**What it is**
- A small guarded indoor toy quadcopter, sold ready to fly with a two-thumb handheld controller, a USB charger and a spare battery pack.
- It is for children from eight years and other beginners, who fly in living rooms and crash often.
- We are a consumer brand and have it made under contract: 50,000 sets a year.

**Aircraft**
- At most 150 × 150 × 45 mm and 60 g, ready to fly.
- 8 minutes of flight on a charge.
- A sideways bump into a wall or chair leg must not reach a rotor.
- Dry rooms only.

**Controller**
- At most 130 × 110 × 75 mm, for small hands.
- Control across an 8 m room.
- Household cells from any shop.
- Besides the flight controls: power, trim in four directions, speed, flip, headless mode and return.

**Charger**
- Plugs into a USB-A port (plug shell 12.0 × 4.5 mm).
- At most 18 mm wide and 9 mm thick, so that the next port stays free.
- Charges a pack within 3 hours.

**Must fit**
- Our range's pack: one 3.7 V, 600 mAh lithium polymer cell, 37 × 23 × 12 mm, with a keyed two-pin plug of 2.0 mm pitch that is listed for 2 A.

**Safety**
- EN 71 and EN IEC 62115.
- Fitted batteries can be reached only with a tool, and no fastener comes loose from its cover.
- Batteries stay shut in after falls from 0.85 m.
- Covers and buttons take 30 N from a finger; the ends of the sticks take 15 N sideways.

**Cost and supply**
- Shelf price €40; the set may cost €12 ex works.
- The maker is a contract toy factory with its own toolroom, pressing, die casting, moulding, blow moulding, vacuum forming, printing, spraying and electronics assembly. Suppliers nearby make springs, motors, rubber parts, textiles, fasteners and packaging.

The designer's answer:

**1. Lift comes before everything else**

I budget the aircraft at 54 g: pack 16, motors 10.6, shells with door and glazing 22, electronics 4, propellers 0.8, wires and screws 1. Each rotor then carries 13.5 g in hover and needs a reserve for climbing. The other loads are the crash, the 0.85 m fall and a child's fingers.

**2. Small rotors, straight on the motor shaft**

The 150 mm limit would admit 60 mm rotors. For the same thrust, torque rises with diameter, so the hover current of a direct-drive motor goes from 0.9 A to 0.9 × 60/45 = 1.2 A. Its 0.9 ohm winding then burns 1.3 W instead of 0.7 W. Shaft power falls only from about 1.8 to 1.3 W, so nothing is gained. Gearing would win it back, at the price of four gear pairs and four more shafts, which a €12 set can't carry. I take 45 mm rotors without gears.

The motor is a bought brushed coreless type with a 7 × 16 mm can, a 1 mm shaft and two sintered bushes.
- Full thrust, about 21 g per rotor, takes 1.0 mN·m at 32,500 rpm. The motor gives 0.71 mN·m/A × 1.4 A = 1.0 mN·m.
- Voltage: 2.4 V back-EMF + 1.4 A × 0.9 ohm = 3.7 V, the cell's nominal voltage.
- Behind the pack's resistance I estimate 81 g in all on a full cell and 68 g on a half-full one: 1.5 and 1.25 times the weight.

**3. The pack sets the rotor spacing**

The 23 mm wide pack lies lengthways under the middle. With the axes 68 mm apart across the body, the bay's front corners pass 0.2 mm outside the 48 mm duct bores. Along the body, 58 mm leaves 10 mm between the bores. The circuit board lies flat above the bay, between the ducts.

The bay's roof leaves the 12 mm cell 1.2 mm to swell. Two ribs hold it near its edges.

**4. Two shells that are frame, guard and motor mount**

Separate motor pods on arms with clipped-on guards would add at least eight pieces and their joints. Instead, an upper and a lower shell meet at mid-height and form four ducts. The rim stands at least 6 mm outside the blade tips all round.

Each motor drops into a cup in the lower shell and stands on a ledge. A collar in the upper shell comes down over the can and traps it. Three double spokes carry each cup. The inner spoke is 4.2 mm deep instead of 1.5 mm, because the motor leads run in it.

Eight loops on the rim and twelve on the cups latch the shells, and five screws secure them. The rim loops stand outside the wall, so the mould halves meet in their windows and need no slides.

The shells are polypropylene: tough, springy and light. The rim loops hang only 2.8 mm below the seam and must pass lugs that stand 0.6 mm in their way, so the thin walls have to give too. Whether they do so without cracking is to be tested; if not, the lugs must stand out less. About 20 g of it would weigh 23 g in ABS. Deck, belly and ducts are 0.7 mm thick; cups and canopy are about 0.8 mm.

**5. A blocked rotor must stop**

At hover throttle a blocked motor takes about 3 A. One shunt measures the pack's current. The controller lets the throttle ask for 5.5 A at most, works out the expected sum from throttle and cell voltage, and cuts all four motors when the measured sum stays too far above it for 0.1 s. It also holds the measured sum to a limit. At 5.5 A that limit would hide an excess of 1 A once the throttle asks for more than 4.5 A. So with these motors it stands 1.5 A above the most that the throttle may ask for, at 5.5 + 1.5 = 7 A. A blocked motor adds less when throttle or cell voltage is low, so the excess that trips the cut is 1 A from hover throttle up, and below that it falls with the cell voltage and the square of the throttle. Whether the cut trips at every throttle is to be tested. The battery plug hangs in the open under the tail, so pulling it removes all power without opening the door.

**6. Infrared instead of radio**

A radio link reaches further and ignores sunlight, but it needs a radio at each end and radio approval. Indoors, three infrared LEDs and two receivers are meant to do the job for less, so the cost aim decides. One receiver is to look through the windscreen and isn't modelled yet; the other hangs under the tail and faces the pilot.

**7. Sticks that stop on the case**

Two bought spring-centred modules sit 67 mm apart. They allow 30° each way, but a hard thumb shouldn't bend the lever against the module's own end. Each dome therefore has a brim that lands under the front case at 25°. A 15 N push bends the neck with 15 N × 15 mm; over a section modulus of 13 mm³ that is 17 MPa, or about 24 MPa with the notch at its foot, against the 40 MPa or so at which ABS yields. The dome and lever below it still have to prove themselves under that push.

Three AAA cells feed the controller. AA cells would add about 35 g to what a child holds. Each button has a skirt that stands 0.2 mm off its switch's body after the click and is meant to take a hard push there; whether the contact gives that far is to be tested.

**8. Batteries behind captive screws**

Both covers hook in at one end and close with one screw. The screw's thread is driven once through a narrower lip, and its thin neck then turns freely there. The lip alone wouldn't keep a screw that is pulled while it is turned, as it could thread back out. So a ring of soft steel wire is squeezed shut round each neck behind the lip. It measures 1.8 mm across on the door's screw and 2.2 mm on the controller's, too wide for lips of 1.25 and 1.7 mm. It must still slide along the neck, as driving the screw home pushes it 0.4 mm back from the thread. Undone, ring and thread lie wholly in the sleeve: they take 0.35 + 1.9 = 2.25 mm of the 2.6 mm behind the door's lip, and 0.35 + 4.4 = 4.75 mm of the 5 mm behind the other. The aircraft's door is opened for every pack change, so its M1.6 screw runs in a brass insert. The controller's cover is opened rarely and its screw forms its own thread. Three ribs, up to 4.2 mm deep, stiffen the aircraft's door from screw to hook.

**9. A charger in one line**

Plug, board and socket follow each other, which keeps the case at 15 × 7.4 mm. A current of 0.3 A stays well under the 0.5 A of an ordinary USB port and makes about (5 − 3.7) V × 0.3 A = 0.4 W of heat, but 0.6 W at 2.9 V, where the full current sets in. How hot the small closed case gets must be measured; if too hot, an empty cell must get less current. The case is welded, so it needs no screws; the weld's hold against a child is to be tested.

**Making**
- Injection moulding for all plastic pieces, since 50,000 sets a year pay for the moulds. Walls have about 1° of draft, ribs and deep cores 0.6°. Where mould halves shut on each other, most faces lean 4° or more.
- Polypropylene for shells, door and propellers; ABS for the controller; dark polycarbonate for windows and charger.
- Cell contacts stamped from nickel-plated steel; cell springs coiled from wire.
- Three circuit boards, assembled in house.
- Bought: motors, packs, AAA cells, stick modules, switches, connectors, LEDs and other electronic parts, screws, the rings for their necks and insert.

**Assembly**
1. Melt the insert into the lower shell. Push in the motors, like hands on the diagonals.
2. Screw the board down with two screws. Lay the leads in the inner spokes and plug them in.
3. Stake the glazing into the upper shell, press the shells together and drive five screws from below.
4. Press on the propellers. Drive the door's screw through its lip, squeeze the ring round its neck and draw both back into the sleeve. Fit pack, door and plug.
5. Controller: push the domes on the stick levers and the cell contacts into the rear case. Lay the buttons in the front case, screw the board over them, plug in the cell lead and close the rear case with its window. Then add thumb tips, cells and the cover, with its screw ringed like the door's.
6. Charger: lay the board on its pins and weld the lid.
7. Calibrate, pair and test the hover.

Propellers are meant to pull off by hand. A new motor means pulling off the four propellers and undoing five screws and twenty latches.

**Check against the brief**
- Aircraft size: met, 125 × 134.5 × 39 mm of 150 × 150 × 45 mm.
- Aircraft mass: budgeted at 54 g of 60 g as modelled, too close for an estimate, so it has to be weighed; with grilles, stronger motors and the new plug it is still to be worked out.
- Flight time: to be tested. Hover takes about 3.1 A from the pack, less than 4 × 0.9 A because the motors are switched on for only part of the time, and 0.6 Ah / 3.1 A = 11.6 min; 8 minutes allows a mean of 4.5 A.
- Sideways bumps: met by shape, at least 6 mm from blade tip to outline; whether a hard bump bends the duct across its 1.5 mm gap to the blades is to be tested.
- Controller size: met, 117 × 95 × 67 mm of 130 × 110 × 75 mm; its grip and reach for small hands are to be tried with children. Cells and functions: met, three AAA, eight buttons and power.
- Reach of 8 m: to be tested, also in sunlight.
- Charger: USB-A plug met, 12.0 × 4.5 mm; size met, 15 × 7.4 mm of 18 × 9 mm. Charging time: to be tested; 0.6 Ah / 0.3 A = 2 h, plus the taper at the end.
- Given pack: fits by size and plug; the plug's 2 A listing is missed, as hover takes 3.1 A.
- Tool access: met, as a cross-recess screw holds each cover. Captive fasteners: to be tested. The ring on each neck is too wide for the lip; whether it stays on when the screw is pulled hard while it is turned has to be shown.
- Fall, frequent crashes, 30 N and 15 N loads: to be tested.
- Dry rooms only: nothing is sealed, so the instructions must say it.
- EN 71 and EN IEC 62115: missed as long as a child's finger can reach the rotors; the rest is to be tested.
- €12: not costed. Direct drive, infrared, few pieces and moulds without slides serve it.

**Trade-offs and open misses**
- The pack's plug is listed for 2 A and carries 3.1 A in hover, up to 5.5 A in bursts and up to 7 A for 0.1 s when a rotor is blocked. Its warming needs a test. The pack needs a keyed plug listed for the full burst of the stronger motors that grilles call for, with matching sockets in aircraft and charger, and so do other products that share it.
- The ducts are open above and, between the spokes, below, and at the four outer corners the blades stand about 0.7 mm higher than the rim. A finger can reach them. Grilles would cost lift that a half-full cell can't spare. As long as a finger can reach the blades, EN 71 is missed. So each rotor must still get a grille above and below that keeps a child's finger out; the upper one has to come off for a new propeller, but only with a tool. Grilles, the stronger motors they call for and the new plug have 6 g to share, and their effect on flight time has to be worked out.
- At 1.25 times the weight, climb is weak late in a flight.
- The shunt's amplifier leaks a little when switched off, so the pack must be unplugged for storage.
- Two hands of motor can be mixed up; only lead colours and the hover test catch it.
- Small steps beside the rim lugs shut upright in the mould and will wear first.

The model that follows lacks the receiver behind the windscreen and two of these changes: the grilles with stronger motors, and the plug. All of them must be in and tested before the set is sold. The plug belongs to your range's pack, so that one needs your decision.

design.py (build123d, millimetres) builds the pieces and their assembly, and ends with product, the parts list, where each made piece names the folder of its shop programs. Its other words: bodies: what moves as one, the first standing still; joins: how the copies of a body hold; joints: a tree, each at 0 in the pose drawn; stops: copies that meet at the end of a range; cables: drawn only; order: each copy with the way it comes from, and how far; show: about six seconds of the product at work; beside: lies by the product; yearly: how many are made in a year; spec: the ratings, loads, sizes and flows of such a product; drives: what moves each axis; balances: it walks, flies, swims or balances. Part 1 of 3:

FILE: design.py
"""Guarded toy quadcopter with its infrared transmitter, USB charger and battery."""

import functools
import math

from build123d import *


UP = (Align.CENTER, Align.CENTER, Align.MIN)
DOWN = (Align.CENTER, Align.CENTER, Align.MAX)
DRAFT = 1  # on walls and bosses
CORE_DRAFT = 0.6  # on ribs, deep cores and bores
SHUT_OFF = 4  # where the two halves of a mould shut on each other

# ---- Aircraft: nose toward -y, feet on z = 0 ----
ROTOR_X, ROTOR_Y = 34, 29
ROTOR_D = 45
DUCT_R = 24
SEAM = 23.5  # where the two shells meet
WALL, SKIN = 0.8, 0.7  # cups, canopy and door; deck, belly and ducts
NOSE_Y, WAIST_X = 47, 52.6
FRONT_CORNER, SIDE_CORNER = (37, 66.7), (71.8, 31.9)
PLAN = [(7.5, NOSE_Y, 5), (*FRONT_CORNER, 15), (*SIDE_CORNER, 15), (WAIST_X, 4.8, 2)]  # a quarter: x, y, corner radius
DECK_Z, DECK_R, DECK_DRAFT, DECK_EDGE, DECK_LIP = 31.5, 540, 3, 1.1, 2.2
BELLY_Z, BELLY_R, BELLY_DRAFT, BELLY_EDGE, BELLY_LIP = 17.3, 680, 1.5, 1.2, 1.0
DIMPLES = [(0, 39.5, 2.6), (-8.5, 43, 1.6), (8.5, 43, 1.6)]  # on the tail: x, y, diameter

# Canopy: half outlines at its foot, its sill, its brow and its roof
CANOPY_FOOT = [(0, -33), (6.6, -29.5), (13.6, -12.7), (6, 31.5), (0, 34.5)]
CANOPY_SILL = [(0, -27.6), (5.5, -25.3), (12.1, -13.2), (4.6, 28.8), (0, 30.8)]
CANOPY_BROW = [(0, -18.8), (4.6, -17.8), (9, -13.6), (3.6, 26.5), (0, 28)]
CANOPY_ROOF = [(0, -16.2), (3.9, -15.4), (7.5, -12), (2.5, 24), (0, 25)]
FOOT_Z, SILL_Z, BROW_Z, ROOF_Z, ROOF_SLOPE = 29.5, 31.8, 35.4, 36.6, 5.5  # heights over the centre
CANOPY_CREASE, CANOPY_EDGE, CANOPY_BLEND = 2, 2.5, 1.2  # radii of its upright creases, round its roof and into the deck
BEACON_FOOT = [(0, -5.5), (2.4, -4.2), (3.1, 0), (1.8, 4.5), (0, 5)]
BEACON_TOP = [(0, -2.6), (1.1, -2), (1.4, 0), (0.9, 1.6), (0, 1.9)]
BEACON_H = 2.4
FIN_FOOT = [(2.4, 1), (1.3, 21)]
FIN_TOP = [(1.1, 1.5), (0.5, 18)]
FIN_H = 1.3
HATCH, HATCH_H = [(6.5, -11.2), (4.8, -7.4)], 0.2  # a raised panel ahead of the beacon
SCREEN = [(0, -27.3), (5.35, -25.1), (11.7, -13.3), (10.3, -7), (8.3, -1.5), (7.7, -1.5), (9.2, -13.7), (4.7, -18.05), (0, -19.05)]
PANEL = [(13.3, -11), (14.3, -11), (20, -3.6), (20, 2.6), (10.3, 15.6), (9.1, 15.6)]
PANEL_Z, RIB_H, RIB_PITCH, RIB_COUNT, RIB_SWEEP = 30.9, 0.7, 3.4, 7, 15
GLAZING_WALL, GLAZING_Z, GLAZING_END = 1.1, 30, 1.5  # pane, top of its flange, rear edge of its liner
GLAZING_SKIRT = [(0, -30.1), (5.7, -27.3), (12.4, -12.9), (10, GLAZING_END)]
GLAZING_PINS, GLAZING_PIN_D = [(-23, 0), (23, 0)], 1.5
GLAZING_LEG_Y, GLAZING_LEG_D = -28.9, 1.8  # under the windscreen's front edge
STAKE_D, STAKE_H, GLAZING_PLAY = 2.8, 0.8, 0.1  # the pins' heat-staked heads
GLAZING_OPENING = [(0, -16.6), (3.8, -15.8), (7, -12.6), (5.6, GLAZING_END + 1)]  # under the canopy's roof
PANEL_POCKET = [(14.2, -8), (18.7, -3), (18.7, 2.2), (11.4, 12)]

# Spokes, collars and motor cups
SPOKE_W, SPOKE_DRAFT = 3.3, CORE_DRAFT
HUB_Z = 19.4  # where collar and cup meet
SPOKE_ARC = [(5.6, HUB_Z), (14, 20.7), (22.8, SEAM)]  # the line between upper and lower spoke: radius, height
SPOKE_CROWN = [(4, 21.1), (14, 22.4), (24.6, 25.5)]
SPOKE_DEPTH, WIRE_SPOKE_DEPTH = 1.5, 4.2
COLLAR_R, COLLAR_TOP, COLLAR_HOLE = 4.6, 21.9, 5
MOTOR_D, MOTOR_L, MOTOR_SHAFT, MOTOR_SHAFT_L, MOTOR_NOSE = 7, 16, 1.0, 5, 2.5
MOTOR_Z = 21  # front face of the can
MOTOR_GRIP, MOTOR_SEAT_L = 0.08, 2  # interference and length of its seat
CUP_R, CUP_Z, CUP_RIB_R, CHANNEL_R = 4.55, 2.6, 5.1, 5.5
FOOT_D = 3.4
CUP_LOOP_R, CUP_LOOP_TOP, CUP_LOOP_ROOT, CUP_LOOP_ARC, CUP_WINDOW_ARC = 4.7, 21.6, 17.4, 72, 40
COLLAR_LUG_H, COLLAR_LUG_OUT = 0.9, 0.35
LATCH_PLAY = 0.15  # between a lug and its loop, so that each one clicks home

# Latch loops round the rim
LOOP_W, LOOP_LEG, LOOP_T, LOOP_GAP = 9.8, 1.7, 1.0, 0.1
LOOP_TOP, LOOP_BAR, LOOP_END = 24.7, 22, 20.7
LUG_OUT, LUG_LAND = 0.6, 0.5

# Screws, battery bay and flight board
SCREW_D, SCREW_PILOT, SCREW_CLEAR, SCREW_WELL, BOSS_D = 1.4, 1.1, 1.6, 3.6, 3.2
SHELL_SCREWS = [(0, -40), (-8.5, 42.5), (8.5, 42.5), (-40, 0), (40, 0)]
SHELL_SCREW_Z = 22.4
BATTERY_L, BATTERY_W, BATTERY_H = 37, 23, 12
BAY = [(12.8, -19.8, 3.6), (12.8, 16.5, 3.6), (7.6, 25, 2)]  # outside, at the door: x, y, corner radius
BAY_Z, BAY_WAIST, BAY_ROOF = 7.6, 19.3, 20.8  # the roof leaves the cell room to swell by a tenth
BAY_WINDOW_W, BAY_BAR_H = 7, 3
LEAD_EXIT, LEAD_EXIT_TURN, LEAD_EXIT_W, LEAD_EXIT_H = (-8, 17.7), 125, 2.4, 5.8  # the notch for the battery's leads
BAY_RIB_X, BAY_PLAY = 9, 0.5
DOOR_SCREW_Y, TAB_W, TAB_H = -27.5, 7.6, 1.8
HOOK_L, HOOK_T, HOOK_PLAY = 3, 1.6, 0.2  # the door's hook reaches this far over the bar
DOOR_SLIDE = HOOK_L + HOOK_PLAY
HOOK_LEG_Y = BAY[-1][1] - WALL - 0.4  # the back of the hook's leg
DOOR_VENTS = [(x, y) for x in (-8.8, -5.4, 5.4, 8.8) for y in (-9, 8)]
DOOR_RIB_FULL, DOOR_RIB_X, DOOR_RIB_W, DOOR_RIB_H = -17, 2.6, 1, 4.2  # three ribs, at full depth from here to the hook
RING_WIRE, RING_ROOM = 0.35, 0.4  # a captive screw's neck stands this far out of its sleeve, so that a ring can be squeezed round it
DOOR_SCREW_D, DOOR_SCREW_L, DOOR_NECK_D, DOOR_NECK_L = 1.6, 6, 1.1, 4.1  # a captive screw
DOOR_LIP_D, DOOR_LIP_T, DOOR_SLEEVE_D = 1.25, 1.1, 4  # the lip round its neck is narrower than its thread
DOOR_SEAT = BAY_Z - WALL + DOOR_NECK_L - RING_ROOM
INSERT_HOLE, INSERT_L = 2.6, 3  # the hole that the insert's maker asks for; the knurl is 0.4 larger
BOARD = [(6, -37), (7, -23.5), (9.5, -16.5), (17.5, -7), (17.5, 7), (9.5, 16.5), (7, 23), (7, 35.5), (4.6, 38.5), (4.6, 43)]
BOARD_Z, BOARD_T = 24, 0.8
BOARD_SCREWS, BOARD_SCREW_L, BOARD_HOLE = [(0, -21), (0, 21)], 4, 1.8
BOARD_BACK_Z = BOARD_Z + BOARD_T + 0.15  # where the posts over the board end
BOARD_BACKS = [(side * 4.8, y) for side in (-1, 1) for y in (-35, 34.5)]  # posts behind the switch and the battery's socket
POWER_SOCKET_Y, POWER_SOCKET_H = 32, 9.5  # it stands out of the belly behind the bay, so that finger and thumb reach the plug
RECEIVER_Y, RECEIVER_LEG, RECEIVER_PITCH = 41, 4, 2.54  # it hangs under the tail and looks back at the pilot
RECEIVER_W, RECEIVER_T, RECEIVER_H, RECEIVER_LENS = 5, 2.8, 7, 2  # Vishay Minicast
SLIDE_Y, SLIDE_L, SLIDE_W, SLIDE_H, SLIDE_PITCH, SLIDE_HOLE = -34.5, 8.5, 3.7, 3.5, 2.5, 0.9  # the power switch under the nose
SLIDER_L, SLIDER_W, SLIDER_H, SLIDE_TRAVEL = 2, 1.5, 4, 2
MOTOR_SOCKET_X, MOTOR_SOCKET_Y = 14.2, 3

# Propeller, in its own frame with the underside of the hub on z = 0
PROP_Z, HUB_D, HUB_H = 22, 3.5, 6
PROP_GRIP, PROP_SEAT_L = 0.03, 2.4  # the least that the motor's maker asks; about 35 N pull it off for a spare
BLADE = [  # radius, leading edge, chord in plan, height of the leading edge, pitch angle, thickness
    (1.0, 0.9, 1.8, 5.2, 33, 1.0),
    (4.0, 1.6, 3.7, 5.3, 28, 0.95),
    (8.0, 2.3, 5.3, 5.4, 23, 0.9),
    (12.0, 2.5, 5.7, 5.45, 20, 0.85),
    (16.0, 2.2, 5.0, 5.5, 17, 0.8),
    (19.5, 1.5, 3.6, 5.45, 15, 0.75),
    (ROTOR_D / 2, 0.4, 1.2, 5.3, 14, 0.7)]
BLADE_EDGE, BLADE_CAMBER = 0.5, 0.04

# ---- Plugs and sockets: the socket's back on z = 0, its mouth toward +z ----
PLUG_W, PLUG_H, PLUG_L, PLUG_PITCH = 6, 3.4, 9.5, 2  # battery plug, Molex 51005 pattern
SOCKET_W, SOCKET_H, SOCKET_L, SOCKET_FLOOR, SOCKET_TAIL = 7.4, 4.8, 6.5, 1.5, 2.2
SOCKET_LEG, SOCKET_RIB = 1.7, 0.8  # the charger's socket: its pins turn down this far behind it, and a rib stands on each side
LEAD_PLUG_W, LEAD_PLUG_H, LEAD_PLUG_L, LEAD_PITCH = 3.1, 2.2, 4.7, 1.25  # Molex PicoBlade pattern
LEAD_SOCKET_W, LEAD_SOCKET_H, LEAD_SOCKET_L, LEAD_SOCKET_PIN, LEAD_SOCKET_HOLE = 4.3, 3.4, 5.2, 0.8, 0.6  # Molex 53048
MOTOR_SOCKET_W, MOTOR_SOCKET_ENDS, MOTOR_SOCKET_H, MOTOR_SOCKET_FLOOR = 4.2, (-2, 2.5), 1.4, 0.3  # Molex Pico-EZmate 78171
MOTOR_PLUG_W, MOTOR_PLUG_ENDS, MOTOR_PLUG_H, MOTOR_PITCH = 3.2, (-1.6, 2.2), 1.25, 1.2  # Molex 78172
PLUG_GRIP = 0.03
MOTOR_WIRE, BATTERY_WIRE, CELL_WIRE = 0.55, 1.3, 0.8

# ---- Transmitter: x across, y up its face, z out of it, the seam on z = 0 ----
CASE_X, CASE_Y = 58.3, 47.5
CASE_WALL, BACK_WALL, BAY_FLOOR = 2, 1.5, 1.5
BAY_CORNER = BAY_FLOOR / 2  # radius in the cell bay's inside corners
CASE_OUTLINE = [(0, -CASE_Y), (25, -46.7), (37, -44.5), (46.5, -39.5), (53, -31), (56.6, -19.5), (CASE_X, -5), (58.2, 9), (56.6, 25.5), (53.4, 36), (47.7, 42.4), (39, 45.2), (26, 46.9), (0, CASE_Y)]
FACE_Z, BACK_Z = 11, -23
FACE_ROWS = [(0, 0), (3.1, 0.4), (5.9, 1.8), (7.9, 4.2), (9.2, 7), (10, 10), (10.5, 13.1), (10.85, 16.2), (FACE_Z, 19.3)]  # height, inset from the outline
BACK_ROWS = [(0, 0), (-5.4, 0.7), (-10.5, 2.7), (-15.1, 5.8), (-19.3, 9.6), (BACK_Z, 14)]
GRIP_X = 37
GRIP_ROWS = [(-12, -7, 27, 60), (-23, -9, 23, 49), (-31.5, -12.5, 17, 33), (-35, -17, 8, 18)]  # height, centre, width, length
LIP_H, LIP_INSET, LIP_PLAY = 1.2, 1.08, 0.15
STICK_X, STICK_Y, STICK_Z, STICK_TILT = 33.5, 14.5, 3, 25  # the pivot
WELL_R, WELL_Z, WELL_GROOVE, WELL_GATE, WELL_GATE_R = 18, 11.9, (12.6, 14.5), 21, 8.5
WELL_BLEND = 0.9  # from the ring round each stick into the face
DOME_R, DOME_WALL, NECK_D, NECK_H = 12.2, 1.1, 4.8, 23.1
DOME_RIBS, DOME_RIB_W, DOME_RIB_Z, DOME_RIB_R = 6, 1, 7, 0.3  # under its crown, clear of the module at full tilt
WELL_UNDER, BRIM_R, BRIM_Z = 8.2, 13.4, -1.5  # the dome's brim lands under the well at full tilt
LEVER_D, LEVER_FLAT, LEVER_H, LEVER_SOCKET, LEVER_GRIP = 3, 1.1, 12, 7, 0.06
TIP_D, TIP_H, TIP_WIDEST, TIP_HOLE, TIP_NOTCHES = 13.5, 5.6, 3.9, 4.4, 10
TIP_SOCKET, TIP_FLOOR, TIP_SCREW_L = 2, 1, 5
TIP_PIPS = [(3.4, 10), (4.9, 14)]  # radius, count
MODULE_W, MODULE_H, MODULE_POT = 13, 10, 2.3
MODULE_PINS = [(8, -2.5), (8, 0), (8, 2.5), (-2.5, -8), (0, -8), (2.5, -8)]
MODULE_LEGS = [(x, y) for x in (-5.5, 5.5) for y in (-5, 5)]
BUTTONS = [(side * x, y) for side in (-1, 1) for x, y in ((24, 34.5), (16.2, 28.5), (12, 19.8), (12, 9.7))]
POWER_Y, LAMP_Y, LAMP_D = 23, 11.8, 3
LAMP_H, LAMP_SPACER, LAMP_PITCH = 5.4, 12, 2.54
EMITTERS, EMITTER_LEG, EMITTER_Z = [(x, 35.2) for x in (-8, 0, 8)], 2.2, 2  # infrared LEDs that lie behind the window
BUTTON_D, BUTTON_TOP, POWER_D, POWER_TOP, BUTTON_PLAY = 5.5, 12.4, 8.8, 13.6, 0.2
SWITCH_W, SWITCH_H, SWITCH_BODY, SWITCH_STEM, SWITCH_TRAVEL = 6, 9.5, 3.5, 3.5, 0.25
BUTTON_FLANGE, BUTTON_LIFT, BUTTON_STROKE = 1, 0.3, 0.45  # its play under the case, and its way down to the stop
STRIP_W, STRIP_ENDS, STRIP_Z, GRILLE_W = 14.5, (-26, 29.3), 12, 11
GRILLE_SLOT, GRILLE_X, GRILLE_Y, GRILLE_PITCH = (4.4, 1.5), 4, 10, 9.3
TX_BOARD = [(41, -14), (45, -10), (45, 24), (32, 32), (30, 41)]
TX_BOARD_Z, TX_BOARD_T = -4.5, 1.6  # its top
TX_BOARD_SCREWS = [(-15.5, 37), (15.5, 37), (-22, -3), (22, -3)]
CASE_SCREWS = [(-39, 35), (39, 35), (-13, -38.5), (13, -38.5)]
CASE_PILOT, CASE_CLEAR, CASE_WELL, CASE_BOSS_D, CASE_SCREW_Z = 1.75, 2.6, 5.2, 4.8, -2  # for 2.2 mm screws
CELL_SOCKET_X = 14
WINDOW_W, WINDOW_H, WINDOW_EAR_Y, WINDOW_WALL = 30, 5.5, 43.2, 1.2
WINDOW_POST_W, WINDOW_POST_T, WINDOW_WEB = 3, 1.5, 1  # behind each ear, and the web that ties it to the wall
CELL_D, CELL_L, CELL_PITCH, CELL_Z, CELL_FLOOR = 10.3, 44.3, 12, -15.45, -10.3  # AAA (IEC LR03)
COVER_W, COVER_ENDS, COVER_T, COVER_SCREW_Y = 42, (-30.5, 33.5), 2, 30
COVER_HOOK_W, COVER_HOOK_L, COVER_HOOK_T, COVER_HOOK_R = 24, 2.4, 1.2, 0.3  # it stays under the case's skin when the cells bow the cover in a fall
COVER_SLIDE = COVER_HOOK_L + 0.1
COVER_SCREW_D, COVER_SCREW_L, COVER_NECK_D, COVER_NECK_L = 2.2, 11, 1.5, 6.6  # a captive screw
COVER_LIP_D, COVER_LIP_T, COVER_SLEEVE_D = 1.7, 1.2, 4.8  # the lip round its neck is narrower than its thread
COVER_SEAT = BACK_Z + COVER_NECK_L - RING_ROOM
CONTACT_T, CONTACT_W, CONTACT_H, CONTACT_CORNER, EMBOSS_D, EMBOSS_H = 0.3, 10.4, 10.5, 0.4, 2.4, 0.7
TAIL_W, TAIL_R, TAIL_LEG, TAIL_HOLE, TAIL_HOLE_AT = 2.6, 0.3, 3.4, 1, 2.2  # folded over behind the bay's floor
SPRING_WIRE, SPRING_D, SPRING_COILS, SPRING_FREE, SPRING_L = 0.4, 4.6, 4, 8, 4.2  # its end bears within the 4.3 mm minus pole of IEC 60086-2
CELL_END = (CELL_L + SPRING_L + EMBOSS_H) / 2 + CONTACT_T  # the bay's end walls
CELLS = [(-CELL_PITCH, 1), (0, -1), (CELL_PITCH, 1)]  # x, the way that its plus end points
CONTACTS = {"Bridge contact": [(CELL_PITCH / 2, -1), (-CELL_PITCH / 2, 1)], "End contact": [(-CELL_PITCH, -1), (CELL_PITCH, 1)]}  # x, end of the bay

# ---- Charger: x along it from the USB end, lying on z = 0 ----
CHARGER_L, CHARGER_W, CHARGER_H, CHARGER_NOSE = 30, 15, 7.4, (3.5, 12.4)
CHARGER_CORNER, CHARGER_SHOULDER = 1.2, 2.6  # radii at the plug's end, and of the base at the socket's end
CHARGER_WALL = 1.1
USB_W, USB_H, USB_L, USB_OUT, USB_SHEET = 12, 4.5, 18.8, 14.5, 0.3  # USB type A
USB_CONTACTS = [-3.5, -1, 1, 3.5]
USB_SEAM, USB_DOVETAILS = 0.15, (3.5, 8.5, 13.5)  # where the shell's sheet closes, from its tip
USB_TAB_Y, USB_TAB_L = 5, 2  # two tabs of the shell are soldered through the board
CHARGER_BOARD_W, CHARGER_BOARD_T, CHARGER_PINS, CHARGER_PIN_D = 12.4, 1.6, [(10.5, -3.7), (20.5, 3.7)], 1.4

# ---- Where the set's parts stand ----
TX_LEAN, TX_TURN, TX_AT = 37.6, -8, (31.2, 212.2, 42.24)
CHARGER_AT, SPARE_AT, SPARE_PLUG_AT, SPARE_PLUG_TURN = (-4, 146.5, 0), (107.3, 150, 0), (96.5, 110, 0), 8

ROTORS = {"front left": (-1, -1, -47), "front right": (1, -1, 43), "rear right": (1, 1, -46), "rear left": (-1, 1, 40)}  # side, end, blade angle


def mirrored(half):
    """A whole outline from its right half."""
    return half + [(-p[0], *p[1:]) for p in reversed(half) if p[0]]


def outline(points, inset=0.0, radius=0.0):
    """A polygon drawn in by inset, with rounded corners."""
    turn = sum(a[0] * b[1] - a[1] * b[0] for a, b in zip(points, points[1:] + points[:1]))
    with BuildSketch(mode=Mode.PRIVATE) as shape:
        Polygon(*(points if turn > 0 else points[::-1]), align=None)
        if inset:
            offset(amount=-inset, kind=Kind.INTERSECTION)
        if radius:
            fillet(shape.vertices(), radius)
    return shape.sketch


def lean(height, degrees=DRAFT):
    """How far a drafted wall moves over that height."""
    return abs(height) * math.tan(math.radians(degrees))


def post(d, z0, z1, draft=DRAFT):
    """A boss or core pin, d across at z0, that narrows toward z1."""
    return Solid.make_cone(d / 2, d / 2 - lean(z1 - z0, draft), abs(z1 - z0), Plane((0, 0, z0), z_dir=(0, 0, z1 - z0)))


def pin(d, z0, z1):
    """A plain cylinder between two heights."""
    return Solid.make_cylinder(d / 2, abs(z1 - z0), Plane((0, 0, min(z0, z1))))


def pilot(d, z0, z1):
    """The hole for a thread-forming screw, with a lead-in at z0."""
    return pin(d, z0, z1) + post(d + 0.5, z0, z0 + math.copysign(0.3, z1 - z0), 42)


def block(x0, x1, y0, y1, z0, z1):
    return Solid.make_box(abs(x1 - x0), abs(y1 - y0), abs(z1 - z0), Plane((min(x0, x1), min(y0, y1), min(z0, z1))))


def prism(sketch, z0, z1, draft=0):
    """A sketch raised from z0 to z1, narrowing by its draft."""
    with BuildPart(mode=Mode.PRIVATE) as body:
        with BuildSketch(Plane.XY.offset(z0)):
            add(sketch)
        extrude(amount=z1 - z0, taper=draft)
    return body.part


def turned(points, arc=360):
    """A profile of radius and height turned about z; a part turn is centred on +x."""
    with BuildPart(mode=Mode.PRIVATE) as body:
        with BuildSketch(Plane.XZ.rotated((0, 0, -arc / 2 if arc < 360 else 0))):
            add(outline(points))
        revolve(axis=Axis.Z, revolution_arc=arc)
    return body.part


def rotor_place(side, end):
    """On a rotor's axis, with +x along the spoke that points to the centre."""
    return Location((side * ROTOR_X, end * ROTOR_Y, 0), math.degrees(math.atan2(-end * ROTOR_Y, -side * ROTOR_X)))


ROTOR_PLACES = [rotor_place(side, end) for side, end, _ in ROTORS.values()]
LOOP_X, LOOP_Y = [(a + b) / 2 for a, b in zip(FRONT_CORNER, SIDE_CORNER)]
LOOP_PLACES = [  # on the rim, +x outward
    *[Location((side * WAIST_X, 0, 0), 90 - 90 * side) for side in (-1, 1)],
    *[Location((0, end * NOSE_Y, 0), 90 * end) for end in (-1, 1)],
    *[Location((side * LOOP_X, end * LOOP_Y, 0), end * (90 - 45 * side)) for side in (-1, 1) for end in (-1, 1)]]


def deck_height(x, y):
    return DECK_Z - DECK_R + math.sqrt(DECK_R**2 - x * x - y * y)


def belly_height(x, y):
    return BELLY_Z + BELLY_R - math.sqrt(BELLY_R**2 - x * x - y * y)


@functools.cache
def hull(way, depth=0.0):
    """The domed body above (way 1) or below (way -1) the seam with its four ducts, depth under the skin."""
    crown, dome, draft, edge, lip = (DECK_Z, DECK_R, DECK_DRAFT, DECK_EDGE, DECK_LIP) if way > 0 else (BELLY_Z, BELLY_R, BELLY_DRAFT, BELLY_EDGE, BELLY_LIP)
    corners = mirrored([(x, -y, r) for x, y, r in PLAN] + PLAN[::-1])
    tall = abs(crown - SEAM) + 0.5
    with BuildPart(mode=Mode.PRIVATE) as body:
        with BuildSketch(Plane.XY.offset(SEAM)) as plan:
            add(outline([c[:2] for c in corners], depth))
            for x, y, r in corners:
                fillet(plan.vertices().sort_by_distance((x, y, 0))[0], r - depth if (abs(x), abs(y)) in (FRONT_CORNER, SIDE_CORNER) else r + depth)
        extrude(amount=way * tall, taper=draft)
        with Locations((0, 0, crown - way * dome)):
            Sphere(dome - depth, rotation=(90, 0, 0), mode=Mode.INTERSECT)
        with Locations(*ROTOR_PLACES):
            add(Rot(0, 0, 180) * post(2 * (DUCT_R + depth), SEAM, SEAM + way * tall, -draft), mode=Mode.SUBTRACT)
        fillet(body.faces().filter_by(GeomType.SPHERE)[0].outer_wire().edges(), edge - depth)
        fillet([e for w in body.faces().filter_by(GeomType.SPHERE)[0].inner_wires() for e in w.edges()], lip - depth)
    return body.part


def roof_plane(z):
    return Plane((0, 0, z), x_dir=(1, 0, 0), z_dir=(0, math.sin(math.radians(ROOF_SLOPE)), math.cos(math.radians(ROOF_SLOPE))))


def facets(*levels):
    """A faceted body through outlines, each on its plane."""
    with BuildPart(mode=Mode.PRIVATE) as body:
        for plane, sketch in levels:
            with BuildSketch(plane):
                add(sketch)
        loft(ruled=True)
    return body.part


@functools.cache
def canopy(depth=0.0):
    """The canopy's body, depth under its skin."""
    planes = Plane.XY.offset(FOOT_Z - depth), Plane.XY.offset(SILL_Z - depth), roof_plane(BROW_Z - depth), roof_plane(ROOF_Z - depth)
    inset = 0.7 * depth
    return facets(*[(plane, outline(mirrored(half), inset, CANOPY_CREASE - inset)) for plane, half in zip(planes, (CANOPY_FOOT, CANOPY_SILL, CANOPY_BROW, CANOPY_ROOF))])


def crowned(body, radius):
    """The body with the edge of its flat top rounded."""
    with BuildPart(mode=Mode.PRIVATE) as rounded:
        add(body)
        fillet(rounded.faces().filter_by(GeomType.PLANE).sort_by(Axis.Z)[-1].edges(), radius)
    return rounded.part


def panel_outline(side, inset=0.0):
    return outline([(side * x, y) for x, y in PANEL], inset)


def spoke_bar(z0, z1, width):
    """The cross section that all lower spokes share, along +x: width at z0, narrowing toward z1."""
    narrow = width / 2 - lean(z1 - z0, SPOKE_DRAFT)
    with BuildPart(mode=Mode.PRIVATE) as bar:
        with BuildSketch(Plane.YZ):
            add(outline([(-width / 2, z0), (width / 2, z0), (narrow, z1), (-narrow, z1)]))
        extrude(amount=DUCT_R + 5)
    return bar.part


def upper_spoke():
    """Along +x from the collar into the duct's wall, hollowed from below."""
    (r0, _), (r1, _) = SPOKE_CROWN[0], SPOKE_CROWN[-1]
    with BuildPart(mode=Mode.PRIVATE) as spoke:
        with BuildSketch(Plane.XZ):
            with BuildLine():
                ThreePointArc(*SPOKE_CROWN)
                Polyline(SPOKE_CROWN[-1], (r1, SEAM), SPOKE_ARC[-1])
                ThreePointArc(*SPOKE_ARC)
                Polyline(SPOKE_ARC[0], (r0, HUB_Z), SPOKE_CROWN[0])
            make_face()
        extrude(amount=SPOKE_W / 2, both=True)
        fillet(spoke.edges().filter_by(GeomType.CIRCLE).sort_by(Axis.Z)[-2:], 0.6)
        groove = [(r, z + 0.85) for r, z in ((7, HUB_Z + 0.1), SPOKE_ARC[1], (21, SEAM - 0.8))]
        with BuildSketch(Plane.XZ):
            with BuildLine():
                ThreePointArc(*groove)
                Polyline(groove[-1], (groove[-1][0], HUB_Z - 1), (groove[0][0], HUB_Z - 1), groove[0])
            make_face()
        extrude(amount=SPOKE_W / 2 - WALL, both=True, mode=Mode.SUBTRACT)
    return spoke.part


def lower_spoke(depth, reach):
    """Along +x from the cup into the duct's wall; it runs on down the cup as a rib out to radius reach."""
    root, end = MOTOR_D / 2, DUCT_R + SKIN / 2
    under = [(r, z - depth) for r, z in ((SPOKE_ARC[0][0] + 0.4, HUB_Z), SPOKE_ARC[1], (end, SEAM + 0.3))]
    with BuildPart(mode=Mode.PRIVATE) as spoke:
        with BuildSketch(Plane.XZ):
            with BuildLine():
                ThreePointArc(*SPOKE_ARC)
                Polyline(SPOKE_ARC[-1], (end, SEAM), under[-1])
                ThreePointArc(*under)
                if reach:
                    low = reach - lean(HUB_Z - CUP_Z)
                    Polyline(under[0], (reach, under[0][1] - 0.5), (low, CUP_Z + 0.9), (low - 0.9, CUP_Z), (root - 1.5, CUP_Z), (root - 1.5, HUB_Z), SPOKE_ARC[0])
                else:
                    Polyline(under[0], (root, under[0][1]), (root, HUB_Z), SPOKE_ARC[0])
            make_face()
        extrude(amount=SPOKE_W, both=True)
        add(spoke_bar(SEAM + 1, CUP_Z - 1, SPOKE_W), mode=Mode.INTERSECT)
    return spoke.part


def wire_way():
    """The trough in the inner spoke and the channel down the cup, open upward."""
    floor = [(r, z - WIRE_SPOKE_DEPTH + WALL) for r, z in ((SPOKE_ARC[0][0] + 0.4, HUB_Z + 0.05), SPOKE_ARC[1], (DUCT_R + WALL + 0.4, SEAM + 0.65))]
    top, low = CHANNEL_R - WALL, CHANNEL_R - WALL - lean(HUB_Z - CUP_Z)
    with BuildPart(mode=Mode.PRIVATE) as way:
        with BuildSketch(Plane.XZ):
            with BuildLine():
                ThreePointArc(*floor)
                Polyline(floor[0], (top, floor[0][1] - 1), (low, CUP_Z + WALL + 0.5), (low - 0.5, CUP_Z + WALL), (1, CUP_Z + WALL), (1, SEAM + 0.5), (floor[-1][0], SEAM + 0.5), floor[-1])
            make_face()
        extrude(amount=SPOKE_W, both=True)
        add(spoke_bar(SEAM + 1, CUP_Z, SPOKE_W - 2 * WALL), mode=Mode.INTERSECT)
    return way.part


def motor_collar():
    """The collar that caps a motor, with its three spokes and the lugs for the cup's loops."""
    with BuildPart(mode=Mode.PRIVATE) as collar:
        add(post(2 * COLLAR_R, HUB_Z, COLLAR_TOP))
        fillet(collar.edges().sort_by(Axis.Z)[-1], 0.45)
        with PolarLocations(0, 3):
            add(upper_spoke())
        with PolarLocations(0, 3, 60):
            out = CUP_LOOP_R + COLLAR_LUG_OUT
            add(turned([(4, HUB_Z), (out - 0.25, HUB_Z), (out, HUB_Z + 0.3), (out, HUB_Z + COLLAR_LUG_H), (4, HUB_Z + COLLAR_LUG_H)], CUP_WINDOW_ARC - 4))
        bore = (MOTOR_D - MOTOR_GRIP) / 2
        add(turned([(0, HUB_Z), (bore + 0.25, HUB_Z), (bore, HUB_Z + 0.3), (bore, MOTOR_Z), (COLLAR_HOLE / 2, MOTOR_Z), (COLLAR_HOLE / 2, COLLAR_TOP), (0, COLLAR_TOP)]), mode=Mode.SUBTRACT)
    return collar.part


def cup_notches(reach=0.0):
    """The cup's wall stops at the root of each loop's two legs, so that they can bend over their whole length; reach carries the notches on into the legs."""
    inner, leg = CUP_LOOP_R - lean(CUP_LOOP_TOP - CUP_LOOP_ROOT, CORE_DRAFT), (CUP_LOOP_ARC - CUP_WINDOW_ARC) / 2
    notch = turned([(3, CUP_LOOP_ROOT), (inner + reach, CUP_LOOP_ROOT), (CUP_LOOP_R + reach, CUP_LOOP_TOP), (3, CUP_LOOP_TOP)], leg)
    return [Rot(0, 0, 60 + 120 * k + side * (CUP_WINDOW_ARC + leg) / 2) * notch for k in range(3) for side in (-1, 1)]


def motor_cup():
    """The cup that holds a motor, with its foot, three spokes and three latch loops."""
    seat, ledge = (MOTOR_D - MOTOR_GRIP) / 2, MOTOR_Z - MOTOR_L
    outer, bar, foot = CUP_LOOP_R + WALL, HUB_Z + COLLAR_LUG_H + LATCH_PLAY, CUP_LOOP_ROOT - 1.1
    inner = CUP_LOOP_R - lean(CUP_LOOP_TOP - CUP_LOOP_ROOT, CORE_DRAFT)
    with BuildPart(mode=Mode.PRIVATE) as cup:
        add(post(2 * CUP_R, HUB_Z, CUP_Z))
        fillet(cup.edges().sort_by(Axis.Z)[0], 0.9)
        add(post(FOOT_D, CUP_Z, 0, 3))
        fillet(cup.edges().sort_by(Axis.Z)[0], 1.2)
        add(lower_spoke(WIRE_SPOKE_DEPTH, CHANNEL_R))
        with PolarLocations(0, 2, 120, 240):
            add(lower_spoke(SPOKE_DEPTH, 0))
            add(prism(outline([(3.7, -0.55), (CUP_RIB_R, -0.55), (CUP_RIB_R, 0.55), (3.7, 0.55)]), HUB_Z - 1, CUP_Z + 0.9, CORE_DRAFT))
        add(cup_notches(), mode=Mode.SUBTRACT)
        with PolarLocations(0, 3, 60):
            add(turned([(4, foot), (CUP_R + 0.2, foot), (outer - 0.05, CUP_LOOP_ROOT - 0.3), (outer, CUP_LOOP_TOP), (CUP_LOOP_R + 0.3, CUP_LOOP_TOP), (CUP_LOOP_R, CUP_LOOP_TOP - 0.5),
                        (inner, CUP_LOOP_ROOT), (4, CUP_LOOP_ROOT)], CUP_LOOP_ARC))
            add(turned([(CUP_R + 0.02, foot - 1), (outer + 1, foot - 1), (outer + 1, bar), (CUP_R + 0.02, bar)], CUP_WINDOW_ARC), mode=Mode.SUBTRACT)
        mouth = seat + lean(HUB_Z - ledge - MOTOR_SEAT_L)
        add(turned([(0, CUP_Z + WALL), (seat - 0.7, CUP_Z + WALL), (seat - 0.6, ledge), (seat, ledge), (seat, ledge + MOTOR_SEAT_L), (mouth, HUB_Z - 0.4), (mouth + 0.2, HUB_Z), (0, HUB_Z)]), mode=Mode.SUBTRACT)
    return cup.part


def rim_loop():
    """A latch loop that hangs from the upper shell; the rim lies on x = 0."""
    out = LOOP_GAP + LOOP_T
    with BuildPart(mode=Mode.PRIVATE) as loop:
        with BuildSketch(Plane.XZ):
            add(outline([(-0.5, SEAM), (LOOP_GAP, SEAM), (LOOP_GAP, LOOP_END + 0.5), (LOOP_GAP + 0.35, LOOP_END), (out, LOOP_END), (out, LOOP_TOP - 0.4), (out - 0.4, LOOP_TOP), (-0.5, LOOP_TOP)]))
        extrude(amount=LOOP_W / 2, both=True)
        fillet(loop.edges().filter_by(Axis.X).group_by(Axis.Z)[0], 0.4)
        add(block(-1, 2, LOOP_LEG - LOOP_W / 2, LOOP_W / 2 - LOOP_LEG, LOOP_BAR, LOOP_TOP + 1), mode=Mode.SUBTRACT)
    return loop.part


def rim_lug():
    """The lower shell's lug for a latch loop, with its lead-in on top."""
    catch, out = LOOP_BAR + LATCH_PLAY, LOOP_GAP + LUG_OUT
    with BuildPart(mode=Mode.PRIVATE) as lug:
        with BuildSketch(Plane.XZ):
            add(outline([(-0.6, catch), (out, catch), (out, catch + LUG_LAND), (0.1, SEAM), (-0.6, SEAM)]))
        extrude(amount=LOOP_W / 2 - LOOP_LEG - 0.15, both=True)
    return lug.part


def stake_head():
    under = GLAZING_Z - GLAZING_WALL
    return post(STAKE_D, under, under - STAKE_H, 20)


def make_upper_shell():
    with BuildPart() as shell:
        add(hull(1))
        add(crowned(canopy(), CANOPY_EDGE))
        fillet(shell.edges(Select.NEW), CANOPY_BLEND)
        roof = roof_plane(ROOF_Z - 0.3)
        add(crowned(facets((roof, outline(mirrored(BEACON_FOOT), radius=1.4)), (roof.offset(BEACON_H + 0.3), outline(mirrored(BEACON_TOP), radius=0.8))), 0.6))
        add(facets((roof, outline(mirrored(FIN_FOOT), radius=0.6)), (roof.offset(FIN_H + 0.3), outline(mirrored(FIN_TOP), radius=0.3))))
        add(facets((roof, outline(mirrored(HATCH), radius=0.5)), (roof.offset(HATCH_H + 0.3), outline(mirrored(HATCH), 0.2, 0.4))))
        add(hull(1, SKIN), mode=Mode.SUBTRACT)
        add(canopy(WALL), mode=Mode.SUBTRACT)
        add(post(3.6, ROOF_Z - 1.2, ROOF_Z + BEACON_H - 1.1, 20), mode=Mode.SUBTRACT)  # cores out the beacon

        # Openings for the windscreen and the ribbed panels
        add(prism(outline(mirrored(SCREEN)), GLAZING_Z, ROOF_Z + 2), mode=Mode.SUBTRACT)
        for side in (-1, 1):
            add(prism(panel_outline(side), FOOT_Z - 0.3, BROW_Z), mode=Mode.SUBTRACT)
        add([Pos(x, y) * pin(d, deck_height(x, y) - 0.15, DECK_Z) for x, y, d in DIMPLES], mode=Mode.SUBTRACT)

        with Locations(*ROTOR_PLACES):
            add(motor_collar())
        with Locations(*LOOP_PLACES):
            add(rim_loop())

        # Screw bosses, the posts that back the board and the pins that carry the glazing
        for x, y in SHELL_SCREWS:
            root = deck_height(x, y) - WALL / 2
            with Locations((x, y)):
                add(post(BOSS_D, root, SEAM))
                add(pilot(SCREW_PILOT, SEAM, root - 1), mode=Mode.SUBTRACT)
        add([Pos(x, y) * post(1.8, deck_height(x, y) - WALL / 2, BOARD_BACK_Z) for x, y in BOARD_BACKS])
        for x, y in GLAZING_PINS:
            with Locations((x, y)):
                add(pin(GLAZING_PIN_D + 1, GLAZING_Z, deck_height(x, y) - WALL / 2))
                add([pin(GLAZING_PIN_D, GLAZING_Z - GLAZING_WALL, GLAZING_Z), stake_head()])
    return shell.part


def bay_outline(inset=0.0):
    with BuildSketch(mode=Mode.PRIVATE) as shape:
        add(outline([corner[:2] for corner in mirrored(BAY)], inset))
        for x, y, r in mirrored(BAY):
            fillet(shape.vertices().sort_by_distance((x, y, 0))[0], abs(r - inset))
    return shape.sketch


def bay_window():
    """The window in the bay's rear wall: the door's hook lies on the bar under it."""
    with BuildSketch(mode=Mode.PRIVATE) as shape:
        with Locations((0, BAY[-1][1] - WALL / 2)):
            Rectangle(BAY_WINDOW_W, WALL + 0.5)
    return prism(shape.sketch, BAY_Z + BAY_BAR_H, BAY_ROOF + 2, -SHUT_OFF)


def make_lower_shell():
    roof = BAY_ROOF + WALL
    with BuildPart() as shell:
        add(hull(-1))
        add(hull(-1, SKIN), mode=Mode.SUBTRACT)
        with Locations(*ROTOR_PLACES):
            add(motor_cup())
            add(wire_way(), mode=Mode.SUBTRACT)
        with Locations(*LOOP_PLACES):
            add(rim_lug())

        # Battery bay, open downward, with room for the door's hook at its rear and the board's bosses on top
        (front, rear), deep = BOARD_SCREWS, BOARD_Z + BOARD_T - BOARD_SCREW_L - 0.6
        widest = bay_outline(-lean(BELLY_Z + 0.1 - BAY_Z, CORE_DRAFT))
        add([Pos(front) * post(BOSS_D + 0.1, BELLY_Z + SKIN, BOARD_Z), Pos(rear) * post(BOSS_D + 0.1, roof, BOARD_Z)])
        add([prism(bay_outline(), BAY_Z, BELLY_Z + 0.1, -CORE_DRAFT), prism(widest, BELLY_Z + 0.1, BAY_WAIST), prism(widest, BAY_WAIST, roof, CORE_DRAFT)])
        add(prism(bay_outline(WALL - 0.1), BAY_Z, BAY_ROOF, CORE_DRAFT), mode=Mode.SUBTRACT)
        add(bay_window(), mode=Mode.SUBTRACT)
        with BuildSketch(Plane.XY.offset(BAY_Z)):
            with Locations(Location(LEAD_EXIT, LEAD_EXIT_TURN)):
                Rectangle(8, LEAD_EXIT_W, align=(Align.MIN, Align.CENTER))
        extrude(amount=LEAD_EXIT_H, taper=DRAFT, mode=Mode.SUBTRACT)
        add(Pos(rear) * post(BOSS_D, BAY_ROOF, deep - WALL))
        for side in (-1, 1):  # ribs hold the cell at its edges, where it doesn't swell
            add(block(side * BAY_RIB_X - 0.45, side * BAY_RIB_X + 0.45, -15, 13, BAY_Z + BATTERY_H + BAY_PLAY, BAY_ROOF))
        with BuildSketch(Plane.XY.offset(BAY_ROOF)):  # and a stop keeps it off the hook
            with Locations((3, BATTERY_L / 2 + BAY_PLAY + 0.5)):
                Rectangle(10, 1)
        extrude(amount=-5, taper=CORE_DRAFT)
        with Locations(*BOARD_SCREWS):
            add(pilot(SCREW_PILOT, BOARD_Z, deep), mode=Mode.SUBTRACT)

        # Openings in the belly for the battery's socket and the tail's receiver
        with BuildSketch(Plane.XY.offset(BELLY_Z)):
            with Locations((0, POWER_SOCKET_Y)):
                Rectangle(SOCKET_W + 0.5, SOCKET_H + 0.5)
            with Locations((0, RECEIVER_Y + RECEIVER_LENS / 2)):
                Rectangle(RECEIVER_W + 0.5, RECEIVER_T + RECEIVER_LENS + 0.5)
        extrude(amount=3, mode=Mode.SUBTRACT)

        # Ribs carry the board beside the battery's socket and take a finger's push off the power switch's pins
        for y, gap in ((POWER_SOCKET_Y, SOCKET_W + 1.8), (SLIDE_Y, SLIDE_L + 0.2)):
            root = belly_height(0, y) + SKIN / 2
            with BuildSketch(Plane.XY.offset(root)):
                with Locations((0, y)), GridLocations(gap + 1.2, 1, 2, 1):
                    Rectangle(1.2, 4.4)
            extrude(amount=BOARD_Z - root, taper=CORE_DRAFT)
        with BuildSketch(Plane.XY.offset(BELLY_Z)):  # slot for the switch's lever
            with Locations((0, SLIDE_Y)):
                RectangleRounded(SLIDER_L + SLIDE_TRAVEL + 1, SLIDER_W + 1, 0.4)
        extrude(amount=3, mode=Mode.SUBTRACT)

        # Boss for the brass insert that takes the door's screw, cored from above
        with Locations((0, DOOR_SCREW_Y)):
            add(post(2 * INSERT_HOLE + 0.3, belly_height(0, DOOR_SCREW_Y) + SKIN / 2, DOOR_SEAT))
            add(post(INSERT_HOLE, DOOR_SEAT, DOOR_SEAT + INSERT_L + 1, CORE_DRAFT), mode=Mode.SUBTRACT)
            add(post(INSERT_HOLE + 1.2, BAY_ROOF, DOOR_SEAT + INSERT_L + 1 + WALL), mode=Mode.SUBTRACT)

        # Wells for the shell screws, each with a socket for the upper boss
        for x, y in SHELL_SCREWS:
            skin = belly_height(x, y)
            with Locations((x, y)):
                add(post(SCREW_WELL + 2 * WALL + 0.1, skin + WALL / 2, SEAM + 0.9))
                add(post(SCREW_WELL, skin - 0.5, SHELL_SCREW_Z), mode=Mode.SUBTRACT)
                add(post(BOSS_D + 0.4, SEAM + 0.9, SEAM, 12), mode=Mode.SUBTRACT)
                add(pin(SCREW_CLEAR, SHELL_SCREW_Z, SEAM), mode=Mode.SUBTRACT)
    return shell.part


def screw_keep(sleeve, bore, lip_d, lip_t, face, seat):
    """The sleeve for a captive screw, and its stepped hole. The screw is driven through the lip once; undone, its thread lies in the bore, behind the lip and the ring on its neck."""
    return post(sleeve, face + lip_t, seat, CORE_DRAFT), pin(lip_d, face, seat) + post(bore, seat, face + lip_t, CORE_DRAFT)


HOOK_ROOT_W = BAY_WINDOW_W - 2 * HOOK_PLAY + 2 * lean(BAY_BAR_H + HOOK_PLAY, SHUT_OFF)


def hook_wedge():
    """The door's hook narrows from its root upward."""
    with BuildSketch(mode=Mode.PRIVATE) as shape:
        with Locations((0, HOOK_LEG_Y + 1)):
            Rectangle(HOOK_ROOT_W, 3 * HOOK_L)
    return prism(shape.sketch, BAY_Z, BAY_Z + BAY_BAR_H + HOOK_PLAY + HOOK_T, SHUT_OFF)

def make_battery_door():
    """Hooks over the bar at the bay's rear; its tab keeps the screw that keeps a child from the battery."""
    low, front, rear = BAY_Z - WALL, BAY[0][1], BAY[-1][1]
    bar, leg = BAY_Z + BAY_BAR_H + HOOK_PLAY, HOOK_LEG_Y
    tip, keel = rear - WALL + 0.1 + HOOK_L, low - DOOR_RIB_H
    sleeve, hole = screw_keep(DOOR_SLEEVE_D, DOOR_SCREW_D + 0.4, DOOR_LIP_D, DOOR_LIP_T, low, DOOR_SEAT)
    with BuildPart() as door:
        with BuildSketch(Plane.XY.offset(low)):
            add(bay_outline())
            with Locations((0, (front + DOOR_SCREW_Y) / 2)):
                Rectangle(TAB_W, front - DOOR_SCREW_Y)
            with Locations((0, leg + 1)):
                Rectangle(HOOK_ROOT_W + 0.4, 2, mode=Mode.SUBTRACT)
            with Locations(*DOOR_VENTS):
                SlotOverall(13, 1.8, rotation=90, mode=Mode.SUBTRACT)
        extrude(amount=WALL)
        with BuildSketch(Plane.XY.offset(low)):
            with Locations((0, DOOR_SCREW_Y)):
                Circle(TAB_W / 2)
                Rectangle(TAB_W, front - 0.4 - DOOR_SCREW_Y, align=(Align.CENTER, Align.MIN))
        extrude(amount=TAB_H)
        with BuildPart(mode=Mode.PRIVATE) as hook:  # with a lead-in under its tip
            with BuildSketch(Plane.YZ):
                add(outline([(leg - HOOK_T, BAY_Z), (leg, BAY_Z), (leg, bar), (tip - 0.5, bar), (tip, bar + 0.5), (tip, bar + HOOK_T), (leg - HOOK_T + 0.1, bar + HOOK_T)]))
            extrude(amount=HOOK_ROOT_W, both=True)
            add(hook_wedge(), mode=Mode.INTERSECT)
        add(hook.part)
        with BuildPart(mode=Mode.PRIVATE) as ribs:  # they run from the screw to the hook, and bear a pull of 30 N or the battery in a hard landing
            for x, start in ((-DOOR_RIB_X, DOOR_SCREW_Y), (0, DOOR_SCREW_Y + 3), (DOOR_RIB_X, DOOR_SCREW_Y)):
                with BuildSketch(Plane.XY.offset(low)):
                    with Locations((x, (start + leg) / 2)):
                        Rectangle(DOOR_RIB_W, leg - start)
                extrude(amount=-DOOR_RIB_H, taper=CORE_DRAFT)
            with BuildSketch(Plane.YZ):
                add(outline([(DOOR_SCREW_Y, low), (DOOR_SCREW_Y, low - 0.8), (DOOR_RIB_FULL, keel), (leg - 1.2, keel), (leg, keel + 1.2), (leg, low)]))
            extrude(amount=TAB_W, both=True, mode=Mode.INTERSECT)
        add(ribs.part)
        with Locations((0, DOOR_SCREW_Y)):
            add(sleeve)
            add(hole, mode=Mode.SUBTRACT)
    return door.part


def make_glazing():
    """Windscreen and both ribbed panels in one dark moulding that passes infrared light."""
    liner = WALL + 0.05
    under = GLAZING_Z - GLAZING_WALL
    ear = GLAZING_PINS[1][0] + 2.4
    with BuildPart() as glazing:
        add(canopy(liner) & prism(outline(mirrored(GLAZING_SKIRT)), under, ROOF_Z + 5))
        add(canopy(0.3) & prism(outline(mirrored(SCREEN), GLAZING_PLAY), GLAZING_Z + 0.3, ROOF_Z + 2))
        add(prism(outline(mirrored([(14, -11.6), (21, -3.2), (ear, -2), (ear, 2), (21, 2.6), (10.3, 16.2)])), under, GLAZING_Z))
        for side in (-1, 1):
            with BuildPart(mode=Mode.PRIVATE) as panel:
                add(prism(panel_outline(side, GLAZING_PLAY), GLAZING_Z, PANEL_Z + RIB_H))
                for k in range(RIB_COUNT):
                    with BuildSketch(Location((side * 15, PANEL[0][1] + (k + 1) * RIB_PITCH, PANEL_Z), side * RIB_SWEEP) * Plane.YZ.location):
                        add(outline([(-0.2, 0), (0.2, 0), (0.7, RIB_H + 0.1), (-1.3, RIB_H + 0.1)]))
                    extrude(amount=12, both=True, mode=Mode.SUBTRACT)
            add(panel.part)
            add(prism(outline([(side * x, y) for x, y in PANEL_POCKET]), under, PANEL_Z - GLAZING_WALL), mode=Mode.SUBTRACT)
        add(canopy(liner + GLAZING_WALL + 0.1) & block(-20, 20, -40, GLAZING_END, under, ROOF_Z + 5), mode=Mode.SUBTRACT)
        add(prism(outline(mirrored([(9.6, GLAZING_END), (7.4, 17)])), under, GLAZING_Z), mode=Mode.SUBTRACT)
        add(prism(outline(mirrored(GLAZING_OPENING)), under, ROOF_Z + 5), mode=Mode.SUBTRACT)
        with Locations(*GLAZING_PINS):
            add(pin(GLAZING_PIN_D + 2 * GLAZING_PLAY, under, GLAZING_Z), mode=Mode.SUBTRACT)
        with Locations((0, GLAZING_LEG_Y)):  # a push on the windscreen sets this leg on the board, between its screw and its ribs
            add(post(GLAZING_LEG_D, under, BOARD_BACK_Z))
    return glazing.part


def blade_line(row):
    """Leading edge, middle and trailing edge of a blade's mean line, across the blade."""
    _, lead, chord, high, pitch, _ = row
    drop = lean(chord, pitch)
    return (lead, high), (lead - chord / 2, high - drop / 2 + BLADE_CAMBER * chord), (lead - chord, high - drop)


def make_propeller_ccw():
    with BuildPart(mode=Mode.PRIVATE) as blade:
        for row in BLADE:
            thick = (BLADE_EDGE, row[5], BLADE_EDGE)
            top, under = [[(y, z + way * t / 2) for (y, z), t in zip(blade_line(row), thick)] for way in (1, -1)]
            with BuildSketch(Plane.YZ.offset(row[0])):
                with BuildLine():
                    ThreePointArc(*top)
                    Line(top[2], under[2])
                    ThreePointArc(*under[::-1])
                    Line(under[0], top[0])
                make_face()
        loft()
    with BuildPart() as propeller:
        with BuildSketch(Plane.XZ.rotated((0, 0, 90))) as hub:
            bore, deep = (MOTOR_SHAFT - PROP_GRIP) / 2, MOTOR_Z + MOTOR_SHAFT_L - PROP_Z
            add(outline([(0, deep), (bore, deep), (bore, deep - PROP_SEAT_L), (bore + 0.1, deep - PROP_SEAT_L - 0.2), (bore + 0.25, 0), (HUB_D / 2 - lean(deep), 0), (HUB_D / 2, deep), (HUB_D / 2, HUB_H), (0.5, HUB_H), (0.45, HUB_H - 0.5), (0, HUB_H - 0.5)]))
            fillet(hub.vertices().sort_by_distance((HUB_D / 2, HUB_H, 0))[0], 0.45)
        revolve(axis=Axis.Z)
        with PolarLocations(0, 2):
            add(blade.part)
    return propeller.part


def make_propeller_cw():
    with BuildPart() as propeller:
        add(make_propeller_ccw())
        mirror(about=Plane.XZ, mode=Mode.REPLACE)
    return propeller.part


def bare_board(shape, thickness, holes):
    """A circuit board with rounded corners; holes are (diameter, places)."""
    with BuildPart() as board:
        with BuildSketch():
            add(outline(shape, radius=1))
            for d, places in holes:
                with Locations(*places):
                    Circle(d / 2, mode=Mode.SUBTRACT)
        extrude(amount=thickness)
    return board.part


POWER_PINS = [(side * PLUG_PITCH / 2, POWER_SOCKET_Y) for side in (-1, 1)]
RECEIVER_PINS = [(k * RECEIVER_PITCH, RECEIVER_Y) for k in (-1, 0, 1)]
SLIDE_PINS = [(k * SLIDE_PITCH, SLIDE_Y) for k in (-1, 0, 1)]
STICK_PINS = [(side * STICK_X + x, STICK_Y + y) for side in (-1, 1) for x, y in MODULE_PINS + MODULE_LEGS]
LAMP_LEGS = [(side * LAMP_PITCH / 2, 0) for side in (-1, 1)]
LAMP_PINS = [(x + leg, y) for x, y in [(0, LAMP_Y)] + EMITTERS for leg, _ in LAMP_LEGS]
CELL_SOCKET_Y = TX_BOARD[0][1] + 0.5 + LEAD_SOCKET_L  # its back
CELL_PINS = [(CELL_SOCKET_X + side * LEAD_PITCH / 2, CELL_SOCKET_Y - LEAD_SOCKET_PIN) for side in (1, -1)]
USB_TABS = [(USB_L - USB_OUT + USB_TAB_L, side * USB_TAB_Y) for side in (-1, 1)]
CHARGER_SOCKET_PINS = [(CHARGER_L - SOCKET_L - SOCKET_LEG, side * PLUG_PITCH / 2) for side in (1, -1)]
CHARGER_BOARD = [(x, side * CHARGER_BOARD_W / 2) for x, side in ((USB_L - USB_OUT, -1), (CHARGER_L - SOCKET_L, -1), (CHARGER_L - SOCKET_L, 1), (USB_L - USB_OUT, 1))]


def make_flight_board():
    return bare_board(mirrored(BOARD), BOARD_T, [(BOARD_HOLE, BOARD_SCREWS), (1, POWER_PINS), (SLIDE_HOLE, SLIDE_PINS + RECEIVER_PINS)])


def make_transmitter_board():
    return bare_board(mirrored(TX_BOARD), TX_BOARD_T, [(CASE_CLEAR, TX_BOARD_SCREWS), (1, STICK_PINS + LAMP_PINS), (LEAD_SOCKET_HOLE, CELL_PINS)])


def make_charger_board():
    return bare_board(CHARGER_BOARD, CHARGER_BOARD_T, [(CHARGER_PIN_D + 0.2, CHARGER_PINS), (1, USB_TABS + CHARGER_SOCKET_PINS)])


def case_outline(inset=0.0):
    with BuildSketch(mode=Mode.PRIVATE) as shape:
        with BuildLine():
            Spline(*[(x * (1 - inset / CASE_X), y * (1 - inset / CASE_Y)) for x, y in mirrored(CASE_OUTLINE) + CASE_OUTLINE[:1]], tangents=((1, 0), (1, 0)), tangent_scalars=(1, 1))
        make_face()
    return shape.sketch


@functools.cache
def pillow(way, depth=0.0):
    """The transmitter's body in front of (way 1) or behind (way -1) the seam, depth under the skin."""
    rows = FACE_ROWS if way > 0 else BACK_ROWS
    with BuildPart(mode=Mode.PRIVATE) as body:
        for k, (z, inset) in enumerate(rows):
            (z0, inset0), (z1, inset1) = rows[max(k - 1, 0)], rows[min(k + 1, len(rows) - 1)]
            slope = math.atan2(inset1 - inset0, abs(z1 - z0)) if k else 0
            sink, draw = (depth, depth * math.tan(math.pi / 4 - slope / 2)) if k == len(rows) - 1 else (depth * math.sin(slope), depth * math.cos(slope))
            with BuildSketch(Plane.XY.offset(z - way * sink)):
                add(case_outline(inset + draw))
        loft()
    return body.part


@functools.cache
def grip(side, depth=0.0):
    """A finger grip on the transmitter's back."""
    with BuildPart(mode=Mode.PRIVATE) as body:
        for k, (z, y, width, length) in enumerate(GRIP_ROWS):
            last = k == len(GRIP_ROWS) - 1
            draw = depth * (0.6 if last else 1)
            with BuildSketch(Plane.XY.offset(z + depth * (1 if last else 0.2 * k))):
                with Locations((side * GRIP_X, y)):
                    Ellipse(width / 2 - draw, length / 2 - 1.2 * draw)
        loft()
    return body.part


def face_height(x, y):
    """About how high the transmitter's face stands at a place."""
    inset = min(CASE_X - abs(x), CASE_Y - abs(y), 0.7 * (91 - abs(x) - abs(y)))
    return next((z0 + (z1 - z0) * (inset - a) / (b - a) for (z0, a), (z1, b) in zip(FACE_ROWS, FACE_ROWS[1:]) if inset < b), FACE_Z)


BUTTON_Z = TX_BOARD_Z + SWITCH_H  # the buttons' undersides, on their switches
BUTTON_SEAT = BUTTON_Z + BUTTON_FLANGE + BUTTON_LIFT
GRILLE = [(side * GRILLE_X, GRILLE_Y - k * GRILLE_PITCH) for side in (-1, 1) for k in range(4)] + [(0, GRILLE_Y - (k + 0.5) * GRILLE_PITCH) for k in range(3)]


def stick_well():
    """The groove and bezel round a stick, with the gate that its dome shows through."""
    inner, outer = WELL_GROOVE
    with BuildPart(mode=Mode.PRIVATE) as well:
        add(turned([(0, WELL_UNDER), (outer + 1.2, WELL_UNDER), (outer + 1.25, WELL_Z - 1), (outer, WELL_Z - 1), (outer - 0.3, 9.7), (inner + 0.2, 9.7), (inner - 0.2, 11), (0, 11)]))
        with Locations((0, 0, STICK_Z)):
            Sphere(DOME_R + 0.4, mode=Mode.SUBTRACT)
        with BuildSketch():
            RectangleRounded(WELL_GATE, WELL_GATE, WELL_GATE_R)
        extrude(amount=WELL_Z, mode=Mode.SUBTRACT)
    return well.part


def button_hole(d):
    return post(d + 2 * BUTTON_PLAY + 0.1, BUTTON_SEAT, STRIP_Z + 1, CORE_DRAFT)
